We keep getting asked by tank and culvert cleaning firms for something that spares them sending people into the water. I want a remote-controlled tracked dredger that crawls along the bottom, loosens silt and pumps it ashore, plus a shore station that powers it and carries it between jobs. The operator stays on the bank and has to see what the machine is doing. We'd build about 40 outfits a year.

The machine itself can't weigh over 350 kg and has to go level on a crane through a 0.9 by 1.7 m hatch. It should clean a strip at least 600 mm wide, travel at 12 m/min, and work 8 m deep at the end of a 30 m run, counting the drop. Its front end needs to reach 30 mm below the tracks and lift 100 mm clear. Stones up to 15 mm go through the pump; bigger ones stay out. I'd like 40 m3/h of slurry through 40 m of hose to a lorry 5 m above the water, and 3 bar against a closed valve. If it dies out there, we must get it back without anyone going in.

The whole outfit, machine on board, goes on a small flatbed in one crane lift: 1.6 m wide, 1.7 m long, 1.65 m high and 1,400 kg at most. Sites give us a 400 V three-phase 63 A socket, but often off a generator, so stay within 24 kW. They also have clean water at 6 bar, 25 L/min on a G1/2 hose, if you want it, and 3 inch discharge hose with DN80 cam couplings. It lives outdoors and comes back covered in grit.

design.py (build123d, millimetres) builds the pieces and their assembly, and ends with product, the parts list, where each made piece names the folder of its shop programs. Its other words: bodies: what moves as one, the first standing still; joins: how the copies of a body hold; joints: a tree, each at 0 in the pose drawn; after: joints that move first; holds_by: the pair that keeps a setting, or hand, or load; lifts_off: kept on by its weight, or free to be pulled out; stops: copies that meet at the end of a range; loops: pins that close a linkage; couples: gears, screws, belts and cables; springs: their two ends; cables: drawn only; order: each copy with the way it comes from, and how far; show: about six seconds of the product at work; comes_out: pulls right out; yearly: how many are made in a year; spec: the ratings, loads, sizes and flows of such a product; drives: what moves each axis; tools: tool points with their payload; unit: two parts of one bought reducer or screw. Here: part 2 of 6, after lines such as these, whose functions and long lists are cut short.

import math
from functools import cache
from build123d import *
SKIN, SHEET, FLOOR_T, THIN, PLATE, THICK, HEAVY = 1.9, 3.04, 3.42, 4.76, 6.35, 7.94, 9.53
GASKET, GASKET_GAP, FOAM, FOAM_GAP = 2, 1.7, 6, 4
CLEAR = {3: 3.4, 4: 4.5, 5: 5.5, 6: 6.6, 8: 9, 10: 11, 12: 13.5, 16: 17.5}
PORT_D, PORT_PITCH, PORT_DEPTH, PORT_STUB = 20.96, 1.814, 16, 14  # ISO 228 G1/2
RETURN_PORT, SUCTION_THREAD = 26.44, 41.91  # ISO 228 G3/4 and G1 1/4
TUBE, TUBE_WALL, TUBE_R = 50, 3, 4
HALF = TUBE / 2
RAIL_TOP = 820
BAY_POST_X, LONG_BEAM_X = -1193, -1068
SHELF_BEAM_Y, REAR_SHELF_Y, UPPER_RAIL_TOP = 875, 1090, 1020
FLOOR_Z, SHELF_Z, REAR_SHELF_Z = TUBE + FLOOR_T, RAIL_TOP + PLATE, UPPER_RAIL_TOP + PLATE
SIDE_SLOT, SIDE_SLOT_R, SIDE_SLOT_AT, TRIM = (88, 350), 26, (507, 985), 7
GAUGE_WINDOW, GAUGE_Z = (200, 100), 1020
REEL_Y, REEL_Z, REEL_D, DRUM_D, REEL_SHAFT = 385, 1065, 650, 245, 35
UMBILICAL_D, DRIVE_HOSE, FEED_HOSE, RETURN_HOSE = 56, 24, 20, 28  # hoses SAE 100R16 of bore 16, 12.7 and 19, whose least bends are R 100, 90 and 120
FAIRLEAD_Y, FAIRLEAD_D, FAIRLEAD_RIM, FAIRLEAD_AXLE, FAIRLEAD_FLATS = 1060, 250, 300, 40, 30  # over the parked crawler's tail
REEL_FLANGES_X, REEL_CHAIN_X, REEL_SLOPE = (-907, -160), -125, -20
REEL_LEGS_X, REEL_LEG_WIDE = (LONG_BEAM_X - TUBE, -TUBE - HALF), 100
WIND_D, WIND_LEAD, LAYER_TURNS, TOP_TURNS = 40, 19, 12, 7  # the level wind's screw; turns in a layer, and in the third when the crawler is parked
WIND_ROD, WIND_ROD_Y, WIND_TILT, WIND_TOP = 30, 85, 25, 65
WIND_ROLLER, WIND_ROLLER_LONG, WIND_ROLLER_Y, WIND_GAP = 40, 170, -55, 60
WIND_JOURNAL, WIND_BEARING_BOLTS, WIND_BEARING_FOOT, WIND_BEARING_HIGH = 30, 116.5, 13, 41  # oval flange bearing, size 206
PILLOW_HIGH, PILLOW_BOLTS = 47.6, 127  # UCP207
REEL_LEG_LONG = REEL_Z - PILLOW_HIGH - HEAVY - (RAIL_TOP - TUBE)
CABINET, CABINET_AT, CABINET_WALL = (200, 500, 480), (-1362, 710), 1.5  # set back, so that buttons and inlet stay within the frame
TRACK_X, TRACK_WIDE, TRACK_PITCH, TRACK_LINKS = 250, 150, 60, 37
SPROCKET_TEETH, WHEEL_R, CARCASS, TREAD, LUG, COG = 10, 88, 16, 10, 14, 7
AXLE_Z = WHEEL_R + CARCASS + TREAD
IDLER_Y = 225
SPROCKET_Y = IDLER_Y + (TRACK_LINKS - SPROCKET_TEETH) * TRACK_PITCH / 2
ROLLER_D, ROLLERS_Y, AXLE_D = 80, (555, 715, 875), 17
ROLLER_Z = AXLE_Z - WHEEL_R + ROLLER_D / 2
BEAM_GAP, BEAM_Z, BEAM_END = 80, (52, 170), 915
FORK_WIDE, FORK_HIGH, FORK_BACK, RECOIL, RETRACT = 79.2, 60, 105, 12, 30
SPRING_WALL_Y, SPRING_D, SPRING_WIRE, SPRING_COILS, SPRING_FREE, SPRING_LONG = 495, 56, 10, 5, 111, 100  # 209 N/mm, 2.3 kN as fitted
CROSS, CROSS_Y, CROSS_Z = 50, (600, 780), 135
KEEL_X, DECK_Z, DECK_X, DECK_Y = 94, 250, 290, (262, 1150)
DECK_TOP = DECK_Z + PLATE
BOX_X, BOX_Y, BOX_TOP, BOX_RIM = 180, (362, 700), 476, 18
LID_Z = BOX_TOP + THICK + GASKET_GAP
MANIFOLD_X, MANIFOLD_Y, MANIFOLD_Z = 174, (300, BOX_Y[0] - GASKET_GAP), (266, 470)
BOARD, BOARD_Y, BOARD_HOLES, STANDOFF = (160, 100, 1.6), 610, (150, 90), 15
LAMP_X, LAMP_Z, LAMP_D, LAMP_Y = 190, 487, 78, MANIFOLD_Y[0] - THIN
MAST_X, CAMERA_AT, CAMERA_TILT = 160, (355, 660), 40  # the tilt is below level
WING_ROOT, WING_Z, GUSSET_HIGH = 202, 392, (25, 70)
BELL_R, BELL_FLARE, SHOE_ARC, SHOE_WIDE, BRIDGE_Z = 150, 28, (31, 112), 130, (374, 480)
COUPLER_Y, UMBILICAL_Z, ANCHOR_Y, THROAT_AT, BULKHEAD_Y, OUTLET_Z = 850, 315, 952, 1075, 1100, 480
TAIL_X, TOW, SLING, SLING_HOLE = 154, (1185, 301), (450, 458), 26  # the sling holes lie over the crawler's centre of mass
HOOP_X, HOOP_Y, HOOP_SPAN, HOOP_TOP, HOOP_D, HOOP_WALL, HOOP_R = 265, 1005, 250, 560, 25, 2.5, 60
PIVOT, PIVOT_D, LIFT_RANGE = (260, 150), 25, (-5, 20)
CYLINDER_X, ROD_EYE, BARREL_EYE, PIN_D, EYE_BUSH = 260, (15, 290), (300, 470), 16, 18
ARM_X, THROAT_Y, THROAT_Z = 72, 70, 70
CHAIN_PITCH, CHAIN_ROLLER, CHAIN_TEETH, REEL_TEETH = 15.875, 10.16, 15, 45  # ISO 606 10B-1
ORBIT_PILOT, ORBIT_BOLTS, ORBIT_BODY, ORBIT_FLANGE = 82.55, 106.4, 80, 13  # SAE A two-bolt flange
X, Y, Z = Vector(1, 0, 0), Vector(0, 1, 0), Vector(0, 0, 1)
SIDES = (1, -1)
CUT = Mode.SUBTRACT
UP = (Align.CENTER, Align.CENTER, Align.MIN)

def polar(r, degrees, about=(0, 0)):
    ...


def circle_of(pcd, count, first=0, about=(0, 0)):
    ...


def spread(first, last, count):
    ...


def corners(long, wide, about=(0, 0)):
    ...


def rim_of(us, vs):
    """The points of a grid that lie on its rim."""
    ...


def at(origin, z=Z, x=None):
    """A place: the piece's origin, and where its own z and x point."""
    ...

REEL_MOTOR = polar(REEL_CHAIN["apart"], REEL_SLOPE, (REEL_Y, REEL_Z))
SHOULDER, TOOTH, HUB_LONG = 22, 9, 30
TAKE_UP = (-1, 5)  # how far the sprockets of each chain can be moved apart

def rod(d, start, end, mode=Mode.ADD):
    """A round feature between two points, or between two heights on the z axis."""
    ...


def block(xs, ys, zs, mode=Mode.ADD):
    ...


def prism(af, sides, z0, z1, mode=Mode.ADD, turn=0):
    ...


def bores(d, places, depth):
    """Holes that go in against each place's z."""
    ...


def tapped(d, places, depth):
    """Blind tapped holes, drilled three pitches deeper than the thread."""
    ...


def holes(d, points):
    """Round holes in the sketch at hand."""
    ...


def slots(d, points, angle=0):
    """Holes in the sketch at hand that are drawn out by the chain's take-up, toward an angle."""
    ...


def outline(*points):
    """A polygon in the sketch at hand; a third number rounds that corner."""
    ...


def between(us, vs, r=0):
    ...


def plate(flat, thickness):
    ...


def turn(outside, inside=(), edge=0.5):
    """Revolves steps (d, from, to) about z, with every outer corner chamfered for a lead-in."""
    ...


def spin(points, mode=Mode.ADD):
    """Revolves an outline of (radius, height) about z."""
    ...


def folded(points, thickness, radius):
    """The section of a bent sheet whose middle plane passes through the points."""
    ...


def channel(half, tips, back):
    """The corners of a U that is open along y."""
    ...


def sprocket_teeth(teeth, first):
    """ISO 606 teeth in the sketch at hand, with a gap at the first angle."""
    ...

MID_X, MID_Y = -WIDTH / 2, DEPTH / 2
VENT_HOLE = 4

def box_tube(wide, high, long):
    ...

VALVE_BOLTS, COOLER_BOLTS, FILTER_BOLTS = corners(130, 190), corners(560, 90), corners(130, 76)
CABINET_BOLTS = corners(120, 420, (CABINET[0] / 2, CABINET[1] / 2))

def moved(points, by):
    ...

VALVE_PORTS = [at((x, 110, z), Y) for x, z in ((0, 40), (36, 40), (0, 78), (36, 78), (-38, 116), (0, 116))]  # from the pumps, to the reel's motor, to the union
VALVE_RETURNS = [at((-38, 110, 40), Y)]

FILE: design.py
def make_valve_block():
    with BuildPart() as valves:
        block((-80, 80), (-110, 110), (0, 12))
        block((-55, 55), (-110, 110), (12, 135))
        block((-80, 80), (-80, 80), (12, 135))
        for y in (-70, 0, 70):
            block((-15, 55), (y - 23, y + 23), (135, 180))
            rod(42, (20, y, 180), (20, y, 245))
        for y in (-45, 45):
            rod(14, (-65, y, 135), (-65, y, GAUGE_Z - SHELF_Z))
            rod(68, (-85, y, GAUGE_Z - SHELF_Z), (-53, y, GAUGE_Z - SHELF_Z))
            rod(22, (-35, y * 2, 135), (-35, y * 2, 190))
        bores(CLEAR[6], [Pos(*p, 12) for p in VALVE_BOLTS], 13)
        bores(PORT_D, VALVE_PORTS, PORT_DEPTH)
        bores(RETURN_PORT, VALVE_RETURNS, PORT_DEPTH)
    return valves.part


COOLER_PORTS = [at((-265, 35, z), -X) for z in (70, 290)]


def make_oil_cooler():
    with BuildPart() as cooler:
        block((-295, 295), (-60, 60), (0, 4))
        block((-265, 265), (10, 65), (4, 345))
        for x in (-105, 125):
            rod(220, (x, -45, 175), (x, 10, 175))
            rod(206, (x, -46, 175), (x, 0, 175), CUT)
            rod(80, (x, -60, 175), (x, 10, 175))
            add([Pos(x, -20, 175) * Rot(0, a, 0) * Rot(30, 0, 0) * Solid.make_box(70, 3, 44, Plane((30, -1.5, -22))) for a in range(0, 360, 72)])
        add([Solid.make_box(440, 5, 8, Plane((-220, 61, z))) for z in range(25, 330, 20)], mode=CUT)
        bores(CLEAR[6], [Pos(*p, 4) for p in COOLER_BOLTS], 5)
        bores(RETURN_PORT, COOLER_PORTS, PORT_DEPTH)
    return cooler.part


FILTER_PORTS = [at((50, 0, 50), X), at((22, -50, 50), -Y), at((-22, -50, 50), -Y)]


def make_return_filter():
    with BuildPart() as oil_filter:
        block((-80, 80), (-50, 50), (0, 8))
        block((-50, 50), (-50, 50), (0, 85))
        spin([(0, 85), (48, 85), (48, 260, 14), (0, 260)])
        bores(CLEAR[6], [Pos(*p, 8) for p in FILTER_BOLTS], 9)
        bores(RETURN_PORT, FILTER_PORTS, PORT_DEPTH)
    return oil_filter.part


# ---------------------------------------------------------------- station: cabinet

GLAND_X, GLANDS_Y, GLANDS_D, GLAND_PLATE = 167, (110, 190, 275, 320, 365, 410), (25, 12, 12, 20, 20, 12), 5
CABINET_GLANDS = [at((GLAND_X, y, 0), -Z) for y in GLANDS_Y]
LATCH_AT, LATCH_LONG, CAM = [(48, z) for z in (80, CABINET[2] - 80)], 18, (40, 16, 4)
DOOR_RIBS_Z, DOOR_RIB, CABINET_RIM = (34, CABINET[2] - 34), (420, 20), (22, 5)
DOOR_X, HINGES_Z, LEAF = -SHEET - FOAM_GAP, (69, CABINET[2] - 69), 3
HINGE_DOOR_SCREWS, HINGE_WALL_SCREWS = ([at((x, y, z), way) for z in (-14, 14)] for x, y, way in ((DOOR_X, CABINET[1] - 16, -X), (16, CABINET[1], Y)))
HINGE_PIN = (DOOR_X - 4, CABINET[1] + 4)
START_AT, RESET_AT = (210, 270), (270, 270)
RAILS_Z, RAIL_LONG, RAIL_SCREWS = (150, 340), 440, (-205, 205)
STOP_AT, DISPLAY_AT, ANTENNA_AT, ISOLATOR_AT, DOOR_STUD = (110, 380), (240, 380), (385, 380), (80, RAILS_Z[0]), (420, 230)
INLET_AT = (85, 265)  # in the rear wall
INLET_SEAT = at((INLET_AT[0], CABINET[1], INLET_AT[1]), Y)
INLET_SCREWS, DISPLAY_SCREWS, HANDLE_SCREWS = corners(90, 90), corners(160, 90), corners(52, 52)
# Each device: its rail, its middle along the rail, and its width, height and depth
DEVICES = {"Earth terminal": (1, 85, (48, 60, 55)), "Leakage breaker": (1, 170, (72, 85, 72)), "Control breaker": (1, 245, (54, 85, 72)), "Phase monitor": (1, 305, (23, 85, 90)), "Power supply": (1, 380, (63, 125, 113)),
           "Isolator": (0, ISOLATOR_AT[0], (53, 92, 68)), "Motor starter": (0, 150, (55, 125, 130)), "Stop relay": (0, 220, (23, 100, 115)), "Radio controller": (0, 340, (140, 90, 60))}


def make_cabinet():
    """Open toward -x."""
    (deep, wide, high), wall, (rim, lip) = CABINET, CABINET_WALL, CABINET_RIM
    with BuildPart() as cabinet:
        block((0, deep), (0, wide), (0, high))
        block((lip, deep - 5), (wall, wide - wall), (wall, high - wall), CUT)
        block((0, lip), (rim, wide - rim), (rim, high - rim), CUT)
        add(INLET_SEAT * Solid.make_box(120, 120, GLAND_PLATE, Plane((-60, -60, -GLAND_PLATE))))
        bores(64, [INLET_SEAT], GLAND_PLATE + 1)
        bores(CLEAR[4], [INLET_SEAT * Pos(p) for p in INLET_SCREWS], GLAND_PLATE + 1)
        bores(5, [at((deep - 5, wide / 2 + y, z), -X) for y in RAIL_SCREWS for z in RAILS_Z], 6)
        bores(CLEAR[6], [Pos(*p, wall) for p in CABINET_BOLTS], wall + 1)
        for z in HINGES_Z:
            block((5, 28), (wide - 5, wide), (z - 25, z + 25))
            bores(5, [Pos(0, 0, z) * p for p in HINGE_WALL_SCREWS], 6)
        block((GLAND_X - 20, deep - 5), (GLANDS_Y[0] - 25, GLANDS_Y[-1] + 20), (0, GLAND_PLATE))
        for d, place in zip(GLANDS_D, CABINET_GLANDS):
            bores(d, [place], GLAND_PLATE + 1)
    return cabinet.part


def make_cabinet_door():
    """It carries nothing over 24 V."""
    with BuildSketch() as flat:
        between((0, CABINET[1] - 1), (2, CABINET[2] - 2), 4)
        holes(5, [(p.position.Y, p.position.Z + z) for p in HINGE_DOOR_SCREWS for z in HINGES_Z])
        holes(22.5, [STOP_AT, START_AT, RESET_AT, ANTENNA_AT, ISOLATOR_AT, *LATCH_AT])
        holes(CLEAR[4], moved(HANDLE_SCREWS, ISOLATOR_AT) + moved(DISPLAY_SCREWS, DISPLAY_AT))
        with Locations(DISPLAY_AT):
            RectangleRounded(140, 90, 2, mode=CUT)
    return plate(flat, SHEET)


def make_door_rib():
    """Welded on edge inside the door, it keeps the gasket squeezed between hinge and latch."""
    long, high = DOOR_RIB
    with BuildSketch() as flat:
        outline((-long / 2, 0), (long / 2, 0), (long / 2 - 10, high, 5), (10 - long / 2, high, 5))
    return plate(flat, SHEET)


def make_door_hinge():
    """The leaf on the cabinet's wall, with the outer knuckles and the pin."""
    edge = CABINET[1]
    with BuildPart() as hinge:
        block((DOOR_X + 2, 28), (edge, edge + LEAF), (-25, 25))
        for zs in ((-25, -10.1), (10.1, 25)):
            block((HINGE_PIN[0], 28), (edge, edge + LEAF), zs)
            rod(10, *[(*HINGE_PIN, z) for z in zs])
        rod(5, *[(*HINGE_PIN, z) for z in (-25, 25)])
        bores(CLEAR[5], [p * Pos(0, 0, LEAF) for p in HINGE_WALL_SCREWS], LEAF + 1)
    return hinge.part


def make_hinge_leaf():
    edge = CABINET[1]
    with BuildPart() as leaf:
        block((DOOR_X - LEAF, DOOR_X), (edge - 28, edge - 2), (-25, 25))
        block((DOOR_X - LEAF, DOOR_X), (edge - 28, HINGE_PIN[1]), (-10, 10))
        rod(10, *[(*HINGE_PIN, z) for z in (-10, 10)])
        rod(5.1, *[(*HINGE_PIN, z) for z in (-10, 10)], CUT)
        bores(CLEAR[5], [p * Pos(0, 0, LEAF) for p in HINGE_DOOR_SCREWS], LEAF + 1)
    return leaf.part


def make_latch_body():
    """The lug on its inner end stops the cam after a quarter turn."""
    stop = CAM[1] / 2
    with BuildPart() as body:
        turn([(22, -LATCH_LONG - 3, 0), (28, 0, 5)], [(14.1, -LATCH_LONG - 3, -6), (17.1, -6, 5)])
        block((-stop, 12), (-stop, 12), (-LATCH_LONG - 3, 0.1 - LATCH_LONG), CUT)
    return body.part


LATCH_END = at((0, 0, 0.5 - LATCH_LONG - CAM[2]), -Z)


def make_latch_spindle():
    """A square for the key outside, and one for the cam inside."""
    with BuildPart() as spindle:
        turn([(14, -LATCH_LONG, -6), (17, -6, -3)], edge=0.3)
        prism(8, 4, LATCH_END.position.Z, 4, turn=45)
        bores(6, [LATCH_END], 10)
    return spindle.part


def make_latch_cam():
    """Cranked, to bear behind the cabinet's rim; the tongue's bevelled edges draw the door in."""
    (long, wide, t), hub, grip = CAM, -LATCH_LONG, DOOR_X - CABINET_RIM[1]
    with BuildPart() as cam:
        with BuildSketch(Plane.XZ):
            outline((0, hub), (0, hub - t), (17, hub - t), (23, grip - t), (long, grip - t), (long, grip), (21, grip), (15, hub))
        extrude(amount=wide / 2, both=True)
        with BuildSketch(Plane.YZ), Locations(*[(s * wide / 2, grip) for s in SIDES]):
            Polygon((-5, 0), (0, -2), (5, 0), (0, 2), align=None)
        extrude(amount=long, mode=CUT)
        rod(wide, hub - t, hub)
        prism(8, 4, hub - t, hub, CUT, 45)
    return cam.part


def make_door_gasket():
    with BuildSketch() as flat:
        with Locations((CABINET[1] / 2, CABINET[2] / 2)):
            RectangleRounded(CABINET[1] - 14, CABINET[2] - 14, 14)
            RectangleRounded(CABINET[1] - 34, CABINET[2] - 34, 4, mode=CUT)
    return plate(flat, FOAM)


STUD_FOOT, LUG_THICK, LUG_OUT = 1.5, 1.2, at((24, 0, 4.5), X)


def make_earth_stud():
    with BuildPart() as earth:
        turn([(12, 0, STUD_FOOT), (6, STUD_FOOT, 12)], edge=0.3)
    return earth.part


def make_earth_lug():
    with BuildPart() as lug:
        rod(12, 0, LUG_THICK)
        block((0, 14), (-4, 4), (0, LUG_THICK))
        rod(8, (12, 0, 4.5), LUG_OUT.position)
        rod(6.4, -1, 5, CUT)
    return lug.part


def make_antenna():
    with BuildPart() as puck:
        spin([(0, -12), (11, -12), (11, 0), (24, 0), (22, 16, 8), (0, 16)])
    return puck.part


def make_din_rail():
    """EN 60715 top hat rail, 35 x 7.5, along x."""
    with BuildPart() as rail:
        with BuildSketch(Plane.YZ):
            outline((-13.5, 0), (13.5, 0), (13.5, 6.5), (17.5, 6.5), (17.5, 7.5), (12.5, 7.5), (12.5, 1), (-12.5, 1), (-12.5, 7.5), (-17.5, 7.5), (-17.5, 6.5), (-13.5, 6.5))
        extrude(amount=RAIL_LONG / 2, both=True)
        bores(CLEAR[5], [Pos(x, 0, 1) for x in RAIL_SCREWS], 2)
    return rail.part


def make_device(name):
    wide, high, deep = DEVICES[name][2]
    with BuildPart() as device:
        block((-wide / 2, wide / 2), (-high / 2, high / 2), (4, deep - 18))
        block((-wide / 2, wide / 2), (-22, 22), (4, deep))
        block((-wide, wide), (-17.5, 17.5), (6.5, 7.5), CUT)
        block((-wide, wide), (-16, 16), (0, 7.5), CUT)
    return device.part


def make_stop_button():
    with BuildPart() as button:
        turn([(20, -45, -12), (22, -12, 0), (30, 0, 16), (40, 16, 30)], edge=1)
    return button.part


def make_push_button():
    with BuildPart() as button:
        turn([(20, -45, -12), (22, -12, 0), (30, 0, 9), (23, 9, 11)], edge=1)
    return button.part


def make_mains_inlet():
    with BuildPart() as inlet:
        block((-55, 55), (-55, 55), (0, 4))
        turn([(62, -30, 0), (70, 0, 84)], edge=1)  # IEC 60309, 63 A
        rod(61.5, 17, 90, CUT)
        for p in circle_of(36.5, 5):
            rod(8, (*p, 0), (*p, 80))
        bores(CLEAR[4], [Pos(*p, 4) for p in INLET_SCREWS], 5)
    return inlet.part


def make_isolator():
    """It stands on a rail, and its square shaft reaches the handle in the door."""
    with BuildPart() as switch:
        add(make_device("Isolator"))
        block((-3, 3), (-3, 3), (60, CABINET[0] - 10))
    return switch.part


def make_isolator_handle():
    """Its fork holds the shaft, and so the door, unless the isolator is off."""
    with BuildPart() as handle:  # the interlock's catch isn't drawn
        block((-33, 33), (-33, 33), (0, 4))
        turn([(20, -28, 0), (56, 0, 12)], edge=1)
        block((-6, 6), (-27, 27), (12, 28))
        block((-11, 11), (-3.2, 3.2), (-28, -10), CUT)
        bores(CLEAR[4], [Pos(*p, 4) for p in HANDLE_SCREWS], 5)
    return handle.part


def make_display():
    with BuildPart() as display:
        block((-88, 88), (-55, 55), (0, 4))
        block((-68, 68), (-43, 43), (-35, 7))
        bores(CLEAR[4], [Pos(*p, 4) for p in DISPLAY_SCREWS], 5)
    return display.part


def make_handset():
    with BuildPart() as handset:
        with BuildSketch():
            RectangleRounded(240, 120, 25)
        extrude(amount=70)
        for x, d, high in ((-70, 18, 125), (70, 18, 125), (0, 32, 95)):
            rod(d, (x, 0, 70), (x, 0, high))
    return handset.part


# ---------------------------------------------------------------- station: reel

PILLOW_RING = (-17.5, 25.4)
REEL_SHAFT_X = (REEL_LEGS_X[0] - 20, REEL_LEGS_X[1] - PILLOW_RING[0] - 0.5)
REEL_SHAFT_END = Pos(0, 0, REEL_SHAFT_X[1] - REEL_SHAFT_X[0])
TORQUE_ARM, UNION_X = 105, (REEL_LEGS_X[0] + HALF + THICK, REEL_FLANGES_X[0] - 14)
UNION_LONG = UNION_X[1] - UNION_X[0]
UNION_KEY, UNION_KEY_FLOOR, UNION_KEYWAY_TOP = (10, 8, 40), 12.5, 20.8  # DIN 6885 A; it turns the union's sleeve against the drag of its seals
UNION_KEY_Z = round(UNION_X[0] + UNION_LONG / 2 - REEL_SHAFT_X[0])
DRUM_WALL, COLLAR = 4, 40
ENTRY_R, ENTRY_LONG, ENTRY_SLANT, SADDLE_Y, SADDLE_HIGH, SADDLE_FOOT = DRUM_D / 2 + 36, 100, 32, 145, 34, 11.5
SADDLE_SCREWS = [(ENTRY_R + s * 46, SADDLE_Y) for s in SIDES]
HOOD_BAR, HOOD_BEND, HOOD_FRONT, HOOD_Z = (3, 38), 20, REEL_Y - 140, (SHELF_Z + 2, REEL_Z + 140)
HOOD_WAY = [(y, z) for z, ys in zip(HOOD_Z, ((REEL_MOTOR[0] + 70, HOOD_FRONT), (HOOD_FRONT, REEL_MOTOR[0] + 70))) for y in ys]
HOOD_SCREWS = [(REEL_Y + s * 25, SHELF_Z + 45) for s in SIDES]
LEG_HOLES = [at((s * HALF, y - REEL_Y, z - RAIL_TOP + TUBE), X * s) for s in SIDES for y, z in HOOD_SCREWS]
FAIRLEAD, FAIRLEAD_X, FAIRLEAD_BOLT = (FAIRLEAD_Y, RAIL_TOP - FAIRLEAD_FLATS / 2), (LONG_BEAM_X + HALF, -TUBE), 24
FAIRLEAD_LONG = FAIRLEAD_X[1] - FAIRLEAD_X[0]
TURN_PITCH = WIND_LEAD * REEL_TEETH / CHAIN_TEETH
FIRST_TURN = (sum(REEL_FLANGES_X) + THIN - LAYER_TURNS * TURN_PITCH) / 2
WIND_X, LAST_TURN = (FIRST_TURN + turns * TURN_PITCH for turns in (TOP_TURNS, LAYER_TURNS))
LAYERS_R = [(DRUM_D + UMBILICAL_D) / 2 + k * math.sqrt(UMBILICAL_D**2 - TURN_PITCH**2 / 4) for k in range(3)]
WIND_NUT, WIND_BOLTS = (-95, -15), corners(54, 100, (-55, 35))  # from the umbilical's middle
WIND_ROLLERS = [(s * (WIND_GAP + WIND_ROLLER) / 2, WIND_ROLLER_Y) for s in SIDES]
REEL_MOTOR_X, WIND_PLATE_X, PINION_X = FIRST_TURN + WIND_NUT[0] - 4 - SHOULDER, REEL_CHAIN_X - 32, REEL_CHAIN_X - TOOTH / 2


def make_reel_leg():
    with BuildPart() as leg:
        box_tube(TUBE, REEL_LEG_WIDE, REEL_LEG_LONG)
        bores(CLEAR[5], LEG_HOLES, TUBE_WALL + 1)
    return leg.part


def make_torque_pad():
    with BuildSketch() as flat:
        RectangleRounded(30, 30, 3)
        Circle(3, mode=CUT)
    return plate(flat, THICK)


def make_chain_guard():
    """Keeps a hand in the side slot off the reel's drive."""
    with BuildSketch() as flat:
        between((SIDE_SLOT_AT[0] - 80, MID_Y - HALF), (RAIL_TOP, SIDE_SLOT_AT[1] + SIDE_SLOT[1] / 2 + 100), 3)
    return plate(flat, SHEET)


def make_hood_band():
    """With its two cheeks it shuts the reel's chain in."""
    with BuildPart() as band:
        extrude(folded(HOOD_WAY, HOOD_BAR[0], HOOD_BEND), HOOD_BAR[1] / 2, both=True)
    return band.part


def make_hood_cheek():
    """Its slot lets the hood slide over the reel's shaft."""
    front, rear, low, high, r = HOOD_FRONT - 1.5, REEL_MOTOR[0] - 80, HOOD_Z[0] - 1.5, HOOD_Z[1] + 1.5, HOOD_BEND + HOOD_BAR[0]
    with BuildSketch() as flat:
        outline((front, low, r), (rear, low), (rear, high), (front, high, r))
        with Locations((rear, REEL_Z)):
            SlotCenterToCenter(2 * (rear - REEL_Y + TAKE_UP[1]), 52, mode=CUT)
        holes(5, HOOD_SCREWS)
    return plate(flat, SHEET)


def make_fairlead_bracket():
    """It lies on a rail whose inner face is at x = 0, and the fairlead's axle is bolted under it."""
    with BuildSketch() as flat:
        outline((-32, -60, 5), (0, -60, 20), (46, -25, 10), (46, 25, 10), (0, 60, 20), (-32, 60, 5))
        holes(CLEAR[12], [(FAIRLEAD_BOLT, 0)])
    return plate(flat, HEAVY)


def make_fairlead_roller():
    """The umbilical comes over its top; it drops from its back to the parked crawler, and wraps under it as the crawler drives out."""
    start, end = 54, FAIRLEAD_LONG - 54
    with BuildPart() as roller:
        turn([(FAIRLEAD_RIM, start, start + 6), (FAIRLEAD_D, start + 6, end - 6), (FAIRLEAD_RIM, end - 6, end)], [(FAIRLEAD_AXLE + 0.2, start, end)], 2)
        rod(FAIRLEAD_D - 6, start + 22, end - 22, CUT)
    return roller.part


def make_fairlead_axle():
    long, d = FAIRLEAD_LONG, FAIRLEAD_AXLE
    with BuildPart() as shaft:
        turn([(d, 3, 76.1), (d + 8, 76.1, 82), (d, 82, long - 82), (d + 8, long - 82, long - 76.1), (d, long - 76.1, long - 3)])
        for side in SIDES:
            for zs in ((0, 49), (long - 49, long)):
                block((-d, d), sorted((side * FAIRLEAD_FLATS / 2, side * d)), zs, CUT)
        bores(CLEAR[12], [at((0, FAIRLEAD_FLATS / 2, z), Y) for z in (FAIRLEAD_BOLT, long - FAIRLEAD_BOLT)], d)
    return shaft.part


def make_pillow_seat():
    """The reel is drawn forward in its slots to tension the chain."""
    with BuildSketch() as flat:
        RectangleRounded(TUBE, PILLOW_BOLTS + 50, 4)
        slots(CLEAR[12], circle_of(PILLOW_BOLTS, 2, 90), -90)
    return plate(flat, HEAVY)


def make_pillow_block():
    """The shaft along z, the foot toward -y."""
    with BuildPart() as housing:
        rod(92, -16, 16)
        block((-83.5, 83.5), (-PILLOW_HIGH, 18 - PILLOW_HIGH), (-24, 24))
        block((-42, 42), (-PILLOW_HIGH, -15), (-14, 14))
        rod(48, -30, 30, CUT)
        bores(17, [at((x, 18 - PILLOW_HIGH, 0), Y) for x, _ in circle_of(PILLOW_BOLTS, 2)], 19)
    return housing.part


RING_SCREW, SLEEVE_SCREW = at((REEL_SHAFT / 2 + 8, 0, 21), X), at((REEL_SHAFT / 2 + 8, 0, UNION_LONG - COLLAR / 2), X)


def make_pillow_block_ring():
    with BuildPart() as inner:
        turn([(47.8, *PILLOW_RING)], [(REEL_SHAFT, *PILLOW_RING)], 0.3)
        bores(6, [RING_SCREW], 9)
    return inner.part


def make_reel_shaft():
    with BuildPart() as shaft:
        Cylinder(REEL_SHAFT / 2, REEL_SHAFT_X[1] - REEL_SHAFT_X[0], align=UP)
        keyway(UNION_KEY, UNION_KEY_FLOOR, UNION_KEY_Z)
        tapped(8, [REEL_SHAFT_END], 16)
    return shaft.part


def make_reel_spacer():
    """With the shaft's end washer it clamps the ring of the bearing that locates the reel."""
    long = REEL_LEGS_X[1] - PILLOW_RING[1] - REEL_CHAIN_X - THICK / 2
    with BuildPart() as spacer:
        turn([(47, 0, long)], [(REEL_SHAFT + 0.2, 0, long)])
    return spacer.part


def flange_outline():
    Circle(REEL_D / 2)
    Circle(REEL_SHAFT / 2 + 0.2, mode=CUT)


def make_reel_flange():
    with BuildSketch() as flat:
        flange_outline()
    return plate(flat, THIN)


def make_entry_flange():
    """The umbilical comes from the saddle aslant through its slot, and runs on down the back of the drum, so that it pays out from the top to the rear. The small hole vents the drum."""
    with BuildSketch() as flat:
        flange_outline()
        with Locations((ENTRY_R, 0)):
            SlotCenterToCenter(ENTRY_LONG, UMBILICAL_D + 6, 90, mode=CUT)
        holes(8, SADDLE_SCREWS)
        holes(10, [(-DRUM_D / 2 + 25, 0)])
    return plate(flat, THIN)


def make_umbilical_saddle():
    """It grips the umbilical's inner end, along y."""
    with BuildPart() as saddle:
        block((-58, 58), (-25, 25), (0, SADDLE_FOOT))
        block((-34, 34), (-25, 25), (0, SADDLE_HIGH))
        rod(2 * SADDLE_HIGH - 0.2, (0, -25, SADDLE_HIGH), (0, 25, SADDLE_HIGH))
        rod(UMBILICAL_D, (0, -25, SADDLE_HIGH), (0, 25, SADDLE_HIGH), CUT)
        bores(CLEAR[8], [Pos(x - ENTRY_R, 0, SADDLE_FOOT) for x, _ in SADDLE_SCREWS], SADDLE_FOOT + 1)
    return saddle.part


def make_reel_drum():
    long = REEL_FLANGES_X[1] - REEL_FLANGES_X[0] - THIN
    with BuildPart() as drum:
        Cylinder(DRUM_D / 2, long, align=UP)
        Hole(DRUM_D / 2 - DRUM_WALL)
    return drum.part


def make_reel_sprocket():
    with BuildSketch() as flat:
        sprocket_teeth(REEL_TEETH, 0)
        Circle(REEL_SHAFT / 2 + 0.2, mode=CUT)
        holes(44, circle_of(125, 5))
    return plate(flat, THICK)


WIND_ROD_AT = polar(WIND_ROD_Y, -WIND_TILT, REEL_MOTOR)


def wind_plate():
    """The outline of the level wind's two end plates, which sit over the front edge of the shelf beam."""
    (y, z), front, foot = REEL_MOTOR, SHELF_BEAM_Y - HALF, RAIL_TOP - TUBE + TUBE_R
    outline((front, RAIL_TOP), (front + TUBE - TUBE_R, RAIL_TOP), (y + 106, z - 56, 20), (y + 106, z, 30), (y + 25, z + 54, 30), (y - 35, z + 54, 30), (y - 80, z + 18, 20), (y - 80, z - 20, 20), (front - 16, foot, 5), (front, foot))


def make_reel_motor_plate():
    with BuildSketch() as flat:
        wind_plate()
        holes(ORBIT_PILOT + 0.25, [REEL_MOTOR])
        holes(CLEAR[10], [*circle_of(ORBIT_BOLTS, 2, 0, REEL_MOTOR), WIND_ROD_AT])
    return plate(flat, HEAVY)


def make_wind_plate():
    """The spindle is lowered into its slot, with the bearing on."""
    with BuildSketch() as flat:
        wind_plate()
        SlotCenterPoint(polar(50, 90, REEL_MOTOR), REEL_MOTOR, WIND_JOURNAL + 4, mode=CUT)
        holes(10, circle_of(WIND_BEARING_BOLTS, 2, 0, REEL_MOTOR))
        holes(WIND_ROD + 0.3, [WIND_ROD_AT])
    return plate(flat, HEAVY)


def make_wind_bearing():
    with BuildPart() as housing:
        with BuildSketch():
            SlotOverall(WIND_BEARING_BOLTS + 25, 25)
            Circle(41.5)
            make_hull()
            holes(11.5, circle_of(WIND_BEARING_BOLTS, 2))
        extrude(amount=WIND_BEARING_FOOT)
        turn([(78, WIND_BEARING_FOOT - 3, 30)], edge=2)
        rod(44.2, 0, 30, CUT)
    return housing.part


WIND_SET_SCREW = at((WIND_JOURNAL / 2 + 8, 0, WIND_BEARING_HIGH - 5), X)
WIND_END, WIND_ROD_END = Pos(0, 0, PINION_X + HUB_LONG - 1 - REEL_MOTOR_X), at((0, 0, 0), -Z)
WIND_KEY_Z = WIND_END.position.Z - (HUB_LONG - 1) / 2


def make_wind_bearing_ring():
    with BuildPart() as inner:
        turn([(44, 3, WIND_BEARING_HIGH)], [(WIND_JOURNAL, 3, WIND_BEARING_HIGH)], 0.3)
        bores(6, [WIND_SET_SCREW], 9)
    return inner.part


def make_wind_spindle():
    """The reel's countershaft, drawn from the motor's flange: a keyed socket for the motor, the crossed groove, a journal, and the keyed seat of the pinion."""
    start, stop, journal, seat = (x - REEL_MOTOR_X for x in (FIRST_TURN + WIND_NUT[0], LAST_TURN + WIND_NUT[1], WIND_PLATE_X - WIND_BEARING_HIGH, PINION_X))
    end = WIND_END.position.Z
    with BuildPart() as spindle:  # the groove isn't drawn
        turn([(WIND_D + 8, SHOULDER, start), (WIND_D, start, stop), (WIND_D + 4, stop, journal), (WIND_JOURNAL, journal, seat), (25, seat, end)])
        keyway(STUB_KEY, STUB_KEY_FLOOR, WIND_KEY_Z)
        rod(25, SHOULDER, SHOULDER + HUB_LONG + 2, CUT)
        block((0, 15.8), (-4, 4), (SHOULDER, SHOULDER + HUB_LONG + 2), CUT)
        bores(8, [WIND_END], 22)
    return spindle.part

def make_wind_follower():
    """It slides along x on the spindle and the rod; the pawl that rides in the groove lies under the cap."""
    with BuildPart() as follower:
        block(WIND_NUT, (-32, WIND_ROD_Y + 22), (WIND_TOP - 20, WIND_TOP))
        block(WIND_NUT, (-32, 32), (-32, WIND_TOP))
        block(WIND_NUT, (WIND_ROD_Y - 14, WIND_ROD_Y + 14), (0, WIND_TOP))
        rod(WIND_ROD + 14, (WIND_NUT[0], WIND_ROD_Y, 0), (10, WIND_ROD_Y, 0))
        rod(36, *[(sum(WIND_NUT) / 2, 0, z) for z in (-30, -46)])
        for d, y in ((WIND_D + 0.2, 0), (WIND_ROD + 0.3, WIND_ROD_Y)):
            rod(d, (WIND_NUT[0], y, 0), (10, y, 0), CUT)
        bores(8, [Pos(*p, WIND_TOP) for p in WIND_BOLTS], 16)
    return follower.part


def make_wind_rod():
    with BuildPart() as guide:
        Cylinder(WIND_ROD / 2, round(WIND_PLATE_X - REEL_MOTOR_X) + 2, align=UP)
        tapped(10, [WIND_ROD_END], 20)
    return guide.part


def make_wind_carriage():
    (right, y), left, rear = WIND_ROLLERS[0], WIND_NUT[0], WIND_ROD_Y + 18
    with BuildSketch() as flat:
        outline((left, y - 20, 10), (right + 20, y - 20, 15), (right + 20, y + 20, 15), (WIND_NUT[1], rear, 10), (left, rear, 10))
        holes(CLEAR[8], WIND_BOLTS)
        holes(CLEAR[10], WIND_ROLLERS)
    return plate(flat, HEAVY)


def make_wind_strap():
    """It ties the tops of the two rollers, and keeps the umbilical between them."""
    with BuildSketch() as flat:
        SlotCenterToCenter(WIND_GAP + WIND_ROLLER, 32)
        holes(CLEAR[10], circle_of(WIND_GAP + WIND_ROLLER, 2))
    return plate(flat, HEAVY)


WIND_ROLLER_ENDS = [at((0, 0, 0), -Z), Pos(0, 0, WIND_ROLLER_LONG)]


def make_wind_roller():
    with BuildPart() as roller:
        turn([(WIND_ROLLER, 3, WIND_ROLLER_LONG - 3)], [(20.2, 3, WIND_ROLLER_LONG - 3)], 2)
    return roller.part


def make_wind_roller_axle():
    with BuildPart() as shaft:
        turn([(26, 0, 2.8), (20, 2.8, WIND_ROLLER_LONG - 2.8), (26, WIND_ROLLER_LONG - 2.8, WIND_ROLLER_LONG)])
        bores(10, WIND_ROLLER_ENDS, 20)
    return shaft.part


def make_umbilical_coil():
    """Two whole layers and the start of the third. Three hold 45 m, and end 50 under the flanges' rims."""
    r, bore = UMBILICAL_D / 2, DRUM_D / 2 + 0.1
    turns = [(LAYERS_R[2], k * TURN_PITCH) for k in range(TOP_TURNS)] + [(LAYERS_R[1], (k + 0.5) * TURN_PITCH) for k in range(TOP_TURNS, LAYER_TURNS)]
    crests, end = [[polar(r, a, centre) for a in (-70, 0, 70)] for centre in turns], LAYER_TURNS * TURN_PITCH + r
    with BuildPart() as coil:  # one body, with the outer turns drawn as rings
        with BuildSketch(Plane.XZ):
            with BuildLine():
                for crest in crests:
                    ThreePointArc(*crest)
                for before, after in zip(crests, crests[1:]):
                    Line(before[-1], after[0])
                Polyline(crests[-1][-1], (LAYERS_R[0], end), (bore, end), (bore, -r), (LAYERS_R[2], -r), crests[0][0])
            make_face()
        revolve(axis=Axis.Z)
    return coil.part


UNION_PORTS, UNION_RETURN = [at((60, 0, z), X) for z in (52, 88)], at((0, 60, 70), Y)
SLEEVE_PORTS = [Rot(0, 0, a) * at((60, 0, UNION_LONG - COLLAR / 2), X, -Y) for a in (174, 256, 215)]  # drive, feed and return


def make_union_body():
    with BuildPart() as body:
        turn([(104, 6, 32), (120, 32, UNION_LONG - COLLAR)], edge=2)
        block((0, 60), (-18, 18), (34, 106))
        block((-20, 20), (0, 60), (50, 90))
        block((-15, 15), (-TORQUE_ARM - 14, -40), (0, 6))
        block((-15, 15), (-50, -40), (0, 10))
        rod(60.2, 0, UNION_LONG, CUT)
        bores(CLEAR[6], [Pos(0, -TORQUE_ARM, 6)], 7)
        bores(PORT_D, UNION_PORTS, PORT_DEPTH)
        bores(RETURN_PORT, [UNION_RETURN], PORT_DEPTH)
    return body.part


def make_union_sleeve():
    with BuildPart() as sleeve:
        turn([(60, 4, UNION_LONG - COLLAR + 0.2), (116, UNION_LONG - COLLAR + 0.2, UNION_LONG)], [(REEL_SHAFT, 4, UNION_LONG)], 1)
        add([port * Solid.make_cylinder(18, 10, Plane((0, 0, -10))) for port in SLEEVE_PORTS])
        bores(PORT_D, SLEEVE_PORTS[:2], PORT_DEPTH)
        bores(RETURN_PORT, SLEEVE_PORTS[2:], PORT_DEPTH)
        bores(6, [SLEEVE_SCREW * Pos(0, 0, 40)], 49)
        block((-UNION_KEY[0] / 2, UNION_KEY[0] / 2), (0, UNION_KEYWAY_TOP), (0, UNION_LONG), CUT)
    return sleeve.part


# ---------------------------------------------------------------- crawler: running gear

BEAM_IN, BEAM_OUT = TRACK_X - BEAM_GAP / 2 - PLATE, TRACK_X + BEAM_GAP / 2
FORK_GAP, FORK_Y = FORK_WIDE - 2 * THICK, IDLER_Y + FORK_BACK
GUIDE_SLOT, WHEEL_SEAT, AXLE_THREAD, END_THREAD = 16.6, 18, 17, 16
CAP_Z, TIE_Y, TIE_HIGH = BEAM_Z[1] - PLATE - 7, 55, 50
SPROCKET_KEYWAY, IMPELLER_KEYWAY = (10, 19.3), (6, 12.8)  # DIN 6885, keys 10 x 8 and 6 x 6
ROLLER_WAIST = (ROLLER_D - 2 * LUG - 4, 48)
ROLLER_LONG, IDLER_LONG, IDLER_RIM, SPROCKET_HUB = BEAM_GAP - 4, FORK_GAP - 4, 9, 48
SPROCKET_PLANE = TRACK_X - BEAM_IN - SHOULDER
WEB, CAST_DRAFT, CROSS_VENT = 16, 1.5, at((0, -CROSS / 2, BEAM_IN), -Y)


def track_places(shift):
    """One place for each link along the inside of the track, with x along it and y pointing outward."""
    span, wrap, places = SPROCKET_Y - IDLER_Y, SPROCKET_TEETH * TRACK_PITCH / 2, []
    for k in range(TRACK_LINKS):
        lap, s = divmod((k + shift) * TRACK_PITCH, span + wrap)
        place = Pos(min(s, span) - span / 2, 0) * Rot(0, 0, 180 + 180 * max(s - span, 0) / wrap) * Pos(0, WHEEL_R)
        places.append(Pos(span / 2, 0) * Rot(0, 0, 180 * lap) * place)
    return places


def make_track():
    span = SPROCKET_Y - IDLER_Y
    with BuildPart() as track:
        with BuildSketch():
            with Locations((span / 2, 0)):
                SlotCenterToCenter(span, 2 * (WHEEL_R + CARCASS))
                SlotCenterToCenter(span, 2 * WHEEL_R, mode=CUT)
            with Locations(*track_places(0)):
                Polygon((-15, CARCASS - 4), (15, CARCASS - 4), (9, CARCASS + TREAD), (-9, CARCASS + TREAD), align=None)
        extrude(amount=TRACK_WIDE / 2, both=True)
        with BuildSketch():
            with Locations(*track_places(0.5)):
                Polygon((-17, -4), (17, -4), (13, COG + 1), (-13, COG + 1), align=None)
        extrude(amount=10, both=True, mode=CUT)
        for side in SIDES:
            with BuildSketch(Plane.XY.offset(side * 17)):
                with Locations(*track_places(0)):
                    Polygon((-5, -LUG), (5, -LUG), (12, 2), (-12, 2), align=None)
            extrude(amount=5.5, both=True)
    return track.part


def beam_holes():
    holes(CLEAR[8], [(y, ROLLER_Z) for y in ROLLERS_Y])
    with Locations((IDLER_Y + RETRACT - 40, AXLE_Z)):
        SlotCenterToCenter(80, GUIDE_SLOT, mode=CUT)


def make_inner_beam_plate():
    low, high = BEAM_Z
    with BuildSketch() as flat:
        outline((IDLER_Y - 30, AXLE_Z - 35, 8), (IDLER_Y + 60, low, 20), (SPROCKET_Y - 90, low), (SPROCKET_Y - 40, AXLE_Z - 72, 20), (SPROCKET_Y + 72, AXLE_Z - 72, 62),
                (SPROCKET_Y + 72, AXLE_Z + 72, 62), (SPROCKET_Y - 40, AXLE_Z + 72, 20), (SPROCKET_Y - 90, high), (IDLER_Y + 60, high, 20), (IDLER_Y - 30, AXLE_Z + 35, 8))
        beam_holes()
        holes(ORBIT_PILOT + 0.25, [(SPROCKET_Y, AXLE_Z)])
        holes(CLEAR[12], circle_of(ORBIT_BOLTS, 2, 90, (SPROCKET_Y, AXLE_Z)))
    return plate(flat, PLATE)


def make_outer_beam_plate():
    low, high = BEAM_Z
    with BuildSketch() as flat:
        outline((IDLER_Y - 30, AXLE_Z - 35, 8), (IDLER_Y + 60, low, 20), (BEAM_END, low, 12), (BEAM_END, high, 12), (IDLER_Y + 60, high, 20), (IDLER_Y - 30, AXLE_Z + 35, 8))
        beam_holes()
        with Locations((SPRING_WALL_Y - SPRING_LONG - 22, AXLE_Z + 6), (SPRING_WALL_Y + 42, AXLE_Z + 6)):
            RectangleRounded(56, 50, 10, mode=CUT)  # spanner windows for the tension nuts
    return plate(flat, PLATE)


def make_beam_cap():
    with BuildSketch() as flat:
        between((-BEAM_GAP / 2, BEAM_GAP / 2), (FORK_Y + 15, BEAM_END - 15))
    return plate(flat, PLATE)


def make_spring_wall():
    with BuildSketch() as flat:
        Rectangle(BEAM_GAP, 2 * (CAP_Z - AXLE_Z))
        Circle(8.3, mode=CUT)
    return plate(flat, THICK)


def make_motor_tie():
    """Ties the inner plates before and behind the travel motors, against the sprockets' overhung pull."""
    with BuildSketch() as flat:
        Rectangle(2 * BEAM_IN, TIE_HIGH)
    return plate(flat, HEAVY)


def make_cross_tube():
    with BuildPart() as tube:
        box_tube(CROSS, CROSS, 2 * BEAM_IN)
        bores(VENT_HOLE, [CROSS_VENT], TUBE_WALL + 1)
    return tube.part


def wheel_bore(long):
    """Seats for a 6003 bearing and its seal at each end."""
    return [(35, -long / 2, WHEEL_SEAT - long / 2), (29, WHEEL_SEAT - long / 2, long / 2 - WHEEL_SEAT), (35, long / 2 - WHEEL_SEAT, long / 2)]


def make_roller():
    half, waist = ROLLER_LONG / 2, ROLLER_WAIST[1] / 2
    with BuildPart() as roller:
        turn([(ROLLER_D, -half, -waist), (ROLLER_WAIST[0], -waist, waist), (ROLLER_D, waist, half)], wheel_bore(ROLLER_LONG))
    return roller.part


def axle(long, wheel, thread):
    collar = wheel / 2 - WHEEL_SEAT
    with BuildPart() as shaft:
        turn([(AXLE_D + 0.01, -long / 2, -collar), (22, -collar, collar), (AXLE_D + 0.01, collar, long / 2)])
        tapped(thread, [at((0, 0, s * long / 2), Z * s) for s in SIDES], AXLE_THREAD)
    return shaft.part


def make_roller_axle():
    return axle(BEAM_GAP, ROLLER_LONG, 8)


def make_idler_axle():
    return axle(FORK_GAP, IDLER_LONG, 10)


def drafted(r, z):
    """The radius of a cast wall at z from the parting."""
    return r - abs(z) * math.tan(math.radians(CAST_DRAFT))


def idler_casting(stock=0):
    half, rim, hub = IDLER_LONG / 2 + stock, WHEEL_R + stock, 28
    edge = [(drafted(rim, IDLER_RIM), IDLER_RIM)] if stock else [(rim, IDLER_RIM - 1), (rim - 1, IDLER_RIM)]
    upper = [(rim, 0), *edge, (WHEEL_R - 14, IDLER_RIM, 2), (WHEEL_R - 18, 5, 3), (hub + 1, 5, 4), (drafted(hub, half), half)]
    with BuildPart() as casting:
        spin([(0, half), (0, -half), *[(p[0], -p[1], *p[2:]) for p in upper[:0:-1]], *upper[0 if stock else 1:]])
    return casting.part


def make_idler():
    half = IDLER_LONG / 2
    with BuildPart() as idler:
        add(idler_casting())
        way = [(d / 2, z) for d, *ends in wheel_bore(IDLER_LONG) for z in ends]
        spin([(0, -half), (18, -half), (17.5, 0.5 - half), *way[1:-1], (17.5, half - 0.5), (18, half), (0, half)], CUT)
    return idler.part


def sprocket_casting(stock=0):
    """The teeth about z = 0, a tooth toward +x."""
    low, high, hub = -SPROCKET_PLANE - stock, SPROCKET_HUB - SPROCKET_PLANE + stock, 33
    gap = 360 / SPROCKET_TEETH
    with BuildPart() as casting:
        with BuildSketch() as wheel:
            outline(*[polar(r, k * gap + a) for k in range(SPROCKET_TEETH) for r, a in ((WHEEL_R, -9), (WHEEL_R + COG, -6), (WHEEL_R + COG, 6), (WHEEL_R, 9), (WHEEL_R, gap / 2))])
        extrude(wheel.sketch, WEB / 2, both=True, taper=CAST_DRAFT)
        spin([(0, low), (drafted(hub, low), low), (hub, -WEB / 2, 4), (hub + 10, -WEB / 2), (hub + 10, WEB / 2), (hub, WEB / 2, 4), (drafted(hub, high), high), (0, high)])
        for side in SIDES:
            spin([(hub + 7, side * WEB / 2), (hub + 10, side * 4, 3), (WHEEL_R - 17, side * 4, 3), (WHEEL_R - 14, side * WEB / 2)], CUT)
    return casting.part


def make_track_sprocket():
    low, high = -SPROCKET_PLANE, SPROCKET_HUB - SPROCKET_PLANE
    with BuildPart() as sprocket:
        add(sprocket_casting())
        spin([(0, low), (16.5, low), (16, low + 0.5), (16, high - 0.5), (16.5, high), (0, high)], CUT)
        block((0, SPROCKET_KEYWAY[1]), (-SPROCKET_KEYWAY[0] / 2, SPROCKET_KEYWAY[0] / 2), (low, high), CUT)
    return sprocket.part


FORK_BEND, FORK_WAY = 12, channel(FORK_WIDE / 2 - THICK / 2, -22, FORK_BACK + THICK / 2)
FORK_EYES, FORK_ROD = [at((s * FORK_WIDE / 2, 0, 0), X * s) for s in SIDES], at((0, FORK_BACK + THICK, 0), Y)


def make_idler_fork():
    """The axle along x at the origin, the back toward +y."""
    with BuildPart() as fork:
        extrude(folded(FORK_WAY, THICK, FORK_BEND), FORK_HIGH / 2, both=True)
        bores(CLEAR[10], FORK_EYES, THICK + 1)
        bores(16, [FORK_ROD], THICK + 1)
    return fork.part


def make_spring_seat():
    with BuildSketch() as flat:
        Circle(SPRING_D / 2 + 2)
        Circle(8.3, mode=CUT)
    return plate(flat, PLATE)


STOP_TUBE, STOP_WALL = 25, 4


def make_recoil_stop():
    with BuildPart() as stop:
        Cylinder(STOP_TUBE / 2, SPRING_LONG - RECOIL, align=UP)
        Hole(STOP_TUBE / 2 - STOP_WALL)
    return stop.part


def make_recoil_spring():
    with BuildPart() as spring:
        Cylinder(SPRING_D / 2, SPRING_LONG, align=UP)
        Hole(SPRING_D / 2 - SPRING_WIRE)
    return spring.part


# ---------------------------------------------------------------- crawler: chassis and valve box

BOSS_X = (ARM_X - 10, KEEL_X - 4)
LUG_X = BOSS_X[0] - 0.5 - THICK
BOX_IN, PAD_TOP, WING_X = BOX_Y[0] + THICK, DECK_TOP + HEAVY, CYLINDER_X - HEAVY / 2
LID_SCREWS = rim_of(spread(-BOX_X - 8, BOX_X + 8, 6), spread(BOX_Y[0] - 8, BOX_Y[1] + 8, 6))
COIL_WINDOW, COILS_Z = (264, 120), 365
MANIFOLD_SCREWS = rim_of(spread(-150, 150, 5), spread(COILS_Z - 77, COILS_Z + 77, 3))
COUPLER_SCREWS, ANCHOR_SCREWS, ANCHOR_FOOT = [(s * 60, COUPLER_Y) for s in SIDES], corners(96, 55, (0, ANCHOR_Y)), 12
STANDOFFS = corners(*BOARD_HOLES, (0, BOARD_Y))
LIFT_PORTS = [at((x, MANIFOLD_Y[0], 440), -Y, (x / 300, 0, -1)) for x in (25, 75, -25, -75)]
FRONT_PORTS = [at((-30, MANIFOLD_Y[0], z), -Y) for z in (284, 322)]
SIDE_PORTS = [at((s * MANIFOLD_X, MANIFOLD_Y[0] + 25, z), X * s, Y) for s, count in ((1, 3), (-1, 2)) for z in (290, 328, 366)[:count]]
MANIFOLD_RETURN = at((-MANIFOLD_X, MANIFOLD_Y[0] + 25, 370), -X, Y)
LAMP_BAR_SCREWS = [(s * 140, MANIFOLD_Z[1] - 14) for s in SIDES]
LAMP_GLAND_AT = (560, 445)
LAMP_GLANDS, REAR_GLAND = [at((s * BOX_X, *LAMP_GLAND_AT), X * s) for s in SIDES], at((0, BOX_Y[1], 330), Y)
COUPLER_X, COUPLER_TOP = 42, 463
COUPLER_PORTS, COUPLER_RETURN = [at((COUPLER_X, COUPLER_Y, z), X) for z in (366, 404, 442)], at((-COUPLER_X, COUPLER_Y, 380), -X)
OUTLET_BOLTS, OUTLET_TAIL, SLURRY_BORE, SLURRY_HOSE = circle_of(130, 4, 45), 80, 76, 86


def make_keel_plate():
    y, z = PIVOT
    with BuildSketch() as flat:
        outline((y - 38, z - 38, 30), (y + 90, 90, 30), (SPROCKET_Y - 160, 90, 30), (SPROCKET_Y - 70, 200, 20), (SPROCKET_Y - 70, DECK_Z), (DECK_Y[0] + 8, DECK_Z), (y - 38, z + 30, 30))
        holes(PIVOT_D, [PIVOT])
        holes(8, [(y + FLAG_REACH, z)])
        with Locations(*[(v, CROSS_Z) for v in CROSS_Y]):
            RectangleRounded(CROSS + 0.3, CROSS + 0.3, TUBE_R, mode=CUT)
        with Locations((450, 170)):
            SlotOverall(160, 70, mode=CUT)
    return plate(flat, THICK)


def make_pivot_lug():
    y, z = PIVOT
    with BuildSketch() as flat:
        outline((y - 38, z - 38, 30), (y + 30, z - 38, 30), (y + 170, DECK_Z - 15), (y + 170, DECK_Z), (DECK_Y[0] + 8, DECK_Z), (y - 38, z + 30, 30))
        holes(PIVOT_D, [PIVOT])
    return plate(flat, THICK)


def make_deck():
    with BuildSketch() as flat:
        between((-DECK_X, DECK_X), DECK_Y, 12)
        with Locations(*[(s * 85, SPROCKET_Y) for s in SIDES]):
            RectangleRounded(90, 80, 20, mode=CUT)
        holes(CLEAR[8], COUPLER_SCREWS)
        holes(CLEAR[10], ANCHOR_SCREWS)
        holes(HOOP_D - 10, corners(2 * HOOP_X, HOOP_SPAN, (0, HOOP_Y)))
    return plate(flat, PLATE)


def make_tail_rib():
    """Bridges a travel motor, and carries the deck's tail on both ties."""
    front, rear, foot, arch = SPROCKET_Y - TIE_Y + 2, SPROCKET_Y + TIE_Y - 2, AXLE_Z + TIE_HIGH / 2, DECK_Z - 55
    with BuildSketch() as flat:
        outline((front - 130, DECK_Z), (front - 130, DECK_Z - 20), (front - 16, foot), (front, foot), (front, arch, 20), (rear, arch, 20), (rear, foot), (rear + 16, foot), (DECK_Y[1] - 5, DECK_Z - 25), (DECK_Y[1] - 5, DECK_Z))
    return plate(flat, THICK)


def make_box_pad():
    """Takes the threads of the board's standoffs, so that no hole passes the floor of the box."""
    with BuildSketch() as flat:
        between((-12, 12), (STANDOFFS[1][1] - 12, STANDOFFS[0][1] + 12), 3)
        holes(3, [(0, y) for _, y in STANDOFFS[:2]])
    return plate(flat, HEAVY)


def make_cylinder_bracket():
    y, z = BARREL_EYE
    with BuildSketch() as flat:
        outline((y + 30, DECK_TOP), (BOX_Y[1] + 10, DECK_TOP), (BOX_Y[1] + 10, DECK_TOP + GUSSET_HIGH[0] + 8, 5), (SLING[0] + 70, DECK_TOP + 90, 60), (SLING[0] + 26, z + 18, 28), (y - 18, z + 18, 17), (y - 18, z - 10, 20), (y + 30, z - 70, 40))
        holes(EYE_BUSH, [BARREL_EYE])
        holes(SLING_HOLE, [SLING])
    return plate(flat, HEAVY)


def make_lamp_bracket():
    """A bar along the manifold's upper edge, with an ear for each lamp."""
    low, high, foot = MANIFOLD_Z[1] + 1, MANIFOLD_Z[1] + 15, LAMP_BAR_SCREWS[0]
    half = [(foot[0] - 16, low, 4), (foot[0] - 12, foot[1] - 12, 8), (foot[0] + 24, foot[1] - 12, 8), (LAMP_X + 22, low, 15), (LAMP_X + 22, LAMP_Z + 22, 18), (LAMP_X - 18, LAMP_Z + 22, 18), (LAMP_X - 40, high, 10)]
    with BuildSketch() as flat:
        outline(*half, *[(-x, z, r) for x, z, r in half[::-1]])
        holes(CLEAR[8], [(s * LAMP_X, LAMP_Z + 4) for s in SIDES])
        holes(CLEAR[6], LAMP_BAR_SCREWS)
    return plate(flat, THIN)


def make_lamp():
    """It shines toward +z."""
    with BuildPart() as lamp:
        spin([(0, 0), (26, 0), (33, 10), (33, 42), (LAMP_D / 2, 42), (LAMP_D / 2, 58, 3), (28, 58), (28, 54), (0, 54)])
        with Locations((0, 0, 54)), Locations((0, 0), *circle_of(35, 6)):
            Sphere(6.5)
        bores(8, [at((0, 4, 0), -Z)], 16)
    return lamp.part


def make_camera_bracket():
    """A mast at the lid's front corner, from which the camera looks down on the head and the bed before it."""
    (y, z), foot = CAMERA_AT, LID_Z + PLATE
    with BuildSketch() as flat:
        outline((BOX_Y[0] + 8, foot), (BOX_Y[0] + 78, foot), (y + 18, z + 20, 16), (y - 20, z + 20, 16))
        holes(CLEAR[8], [CAMERA_AT])
    return plate(flat, PLATE)


CAMERA_PAD = at((-30, 0, 35), -X)


def make_camera():
    """It looks toward +z, and is tilted about the screw that clamps its pad."""
    with BuildPart() as camera:
        spin([(0, 0), (25, 0, 2), (25, 70), (28, 70), (28, 85, 2), (22, 85), (20, 83), (0, 83)])
        rod(30, CAMERA_PAD.position, CAMERA_PAD.position + X * 20)
        bores(8, [CAMERA_PAD], 14)
    return camera.part


def coil_window():
    with Locations((0, COILS_Z)):
        RectangleRounded(*COIL_WINDOW, 15, mode=CUT)
    holes(CLEAR[6], MANIFOLD_SCREWS)


def make_box_front():
    """The manifold is bolted against its outside, and only the coils reach through into the dry box. Its wings reach over the hoses and carry the cylinder brackets."""
    half = [(WING_ROOT, DECK_TOP), (WING_ROOT, WING_Z, 18), (WING_X, WING_Z), (WING_X, BOX_TOP)]
    with BuildSketch() as flat:
        outline(*half, *[(-x, *rest) for x, *rest in half[::-1]])
        coil_window()
    return plate(flat, THICK)


def make_manifold_gasket():
    with BuildSketch() as flat:
        between((8 - MANIFOLD_X, MANIFOLD_X - 8), (COILS_Z - 92, COILS_Z + 92), 10)
        coil_window()
    return plate(flat, GASKET)


def make_box_side():
    with BuildSketch() as flat:
        between((BOX_IN, BOX_Y[1] - THIN), (DECK_TOP, BOX_TOP))
        holes(12, [LAMP_GLAND_AT])
    return plate(flat, THIN)


def make_box_back():
    """Its gussets hold the tails of the cylinder brackets down."""
    half = [(WING_X, DECK_TOP), (WING_X, DECK_TOP + GUSSET_HIGH[0]), (BOX_X, DECK_TOP + GUSSET_HIGH[1], 30), (BOX_X, BOX_TOP)]
    with BuildSketch() as flat:
        outline(*half, *[(-x, *rest) for x, *rest in half[::-1]])
        holes(16, [(0, REAR_GLAND.position.Z)])
    return plate(flat, THIN)


def lid_outline(hole, window):
    between((-BOX_X - BOX_RIM, BOX_X + BOX_RIM), (BOX_Y[0] - BOX_RIM, BOX_Y[1] + BOX_RIM), 12)
    holes(hole, LID_SCREWS)
    if window:
        with Locations((0, (BOX_IN + BOX_Y[1] - THIN) / 2)):
            RectangleRounded(2 * (BOX_X - THIN) + 1, BOX_Y[1] - THIN - BOX_IN + 1, 2, mode=CUT)


def make_box_flange():
    with BuildSketch() as flat:
        lid_outline(6, True)
    return plate(flat, THICK)


def make_lid_gasket():
    with BuildSketch() as flat:
        lid_outline(CLEAR[6], True)
    return plate(flat, GASKET)


def make_box_lid():
    with BuildSketch() as flat:
        lid_outline(CLEAR[6], False)
    return plate(flat, PLATE)


VALVES_X, VALVE_BACK = spread(-105, 105, 4), MANIFOLD_Y[1] + 70
BOARD_INLET, BOARD_VALVES, BOARD_LAMPS = (0, 36), [(x / 2, -42) for x in VALVES_X], [(s * 68, 0) for s in SIDES]  # the plugs on the driver board


MANIFOLD_TAPS = [at((x, MANIFOLD_Y[1], z), Y) for x, z in MANIFOLD_SCREWS] + [at((x, MANIFOLD_Y[0], z), -Y) for x, z in LAMP_BAR_SCREWS]


def make_manifold():
    """Four proportional sections: left track, right track, auger and lift. Every hose end seals on the block itself, outside the box."""
    with BuildPart() as manifold:
        block((-MANIFOLD_X, MANIFOLD_X), MANIFOLD_Y, MANIFOLD_Z)
        chamfer(manifold.edges(), 1.5)
        for x in VALVES_X:
            block((x - 14, x + 14), (MANIFOLD_Y[1], VALVE_BACK), (COILS_Z - 18, COILS_Z + 18))
            for side in SIDES:
                rod(40, *[(x, y, COILS_Z + side * 34) for y in (MANIFOLD_Y[1], VALVE_BACK + 5)])
        bores(6, MANIFOLD_TAPS, 14)
        bores(PORT_D, LIFT_PORTS + FRONT_PORTS + SIDE_PORTS, PORT_DEPTH)
        bores(RETURN_PORT, [MANIFOLD_RETURN], PORT_DEPTH)
    return manifold.part


def make_driver_board():
    with BuildSketch() as flat:
        Rectangle(*BOARD[:2])
        holes(3.2, corners(*BOARD_HOLES))
    return plate(flat, BOARD[2])


def make_standoff():
    with BuildPart() as post:
        prism(5.5, 6, 0, STANDOFF)
        rod(3, -6, 0)
        rod(3, STANDOFF - 8, STANDOFF, CUT)
    return post.part


def make_umbilical_coupler():
    with BuildPart() as coupler:
        block((-COUPLER_X, COUPLER_X), (COUPLER_Y - 35, COUPLER_Y + 35), (DECK_TOP, COUPLER_TOP))
        block((-72, 72), (COUPLER_Y - 35, COUPLER_Y + 35), (DECK_TOP, DECK_TOP + 10))
        rod(76, *[(0, COUPLER_Y + y, UMBILICAL_Z) for y in (35, 55)])
        bores(CLEAR[8], [Pos(*p, DECK_TOP + 10) for p in COUPLER_SCREWS], 11)
        bores(PORT_D, COUPLER_PORTS, PORT_DEPTH)
        bores(RETURN_PORT, [COUPLER_RETURN], PORT_DEPTH)
    return coupler.part


def make_umbilical_anchor():
    """The umbilical's aramid braid is potted in it, so that no pull reaches the coupler. Its bell mouth, toward +z, keeps bends over R 150; its foot is toward -y."""
    r, back, foot = UMBILICAL_D / 2, ANCHOR_Y - THROAT_AT - 42, DECK_TOP - UMBILICAL_Z
    lip = polar(BELL_R, 180 - BELL_FLARE, (r + BELL_R, 0))
    with BuildPart() as anchor:
        with BuildSketch(Plane.XZ):
            with BuildLine():
                ThreePointArc((r, 0), polar(BELL_R, 180 - BELL_FLARE / 2, (r + BELL_R, 0)), lip)
                Polyline(lip, (lip[0] + 7, lip[1]), (r + 10, 30), (r + 10, back), (r, back), (r, 0))
            make_face()
        revolve(axis=Axis.Z)
        block((-62, 62), (foot, foot + ANCHOR_FOOT), (back, back + 84))
        block((-22, 22), (foot, -r - 2), (back, back + 84))
        bores(CLEAR[10], [at((x, foot + ANCHOR_FOOT, y - THROAT_AT), Y) for x, y in ANCHOR_SCREWS], ANCHOR_FOOT + 1)
    return anchor.part


WATER_SOCKET = (27, 34)  # weld socket ISO 228 G1/2
HOSE_BULKHEAD, WATER_BULKHEAD = 82, (45, 30)  # half their widths
HOSE_NOTCH, HOSE_NOTCH_DEEP, OUTLET_GUSSET = (-42, 72), 54, (20, 158)
SHOE_AT = (THROAT_AT, UMBILICAL_Z + UMBILICAL_D / 2 + BELL_R)
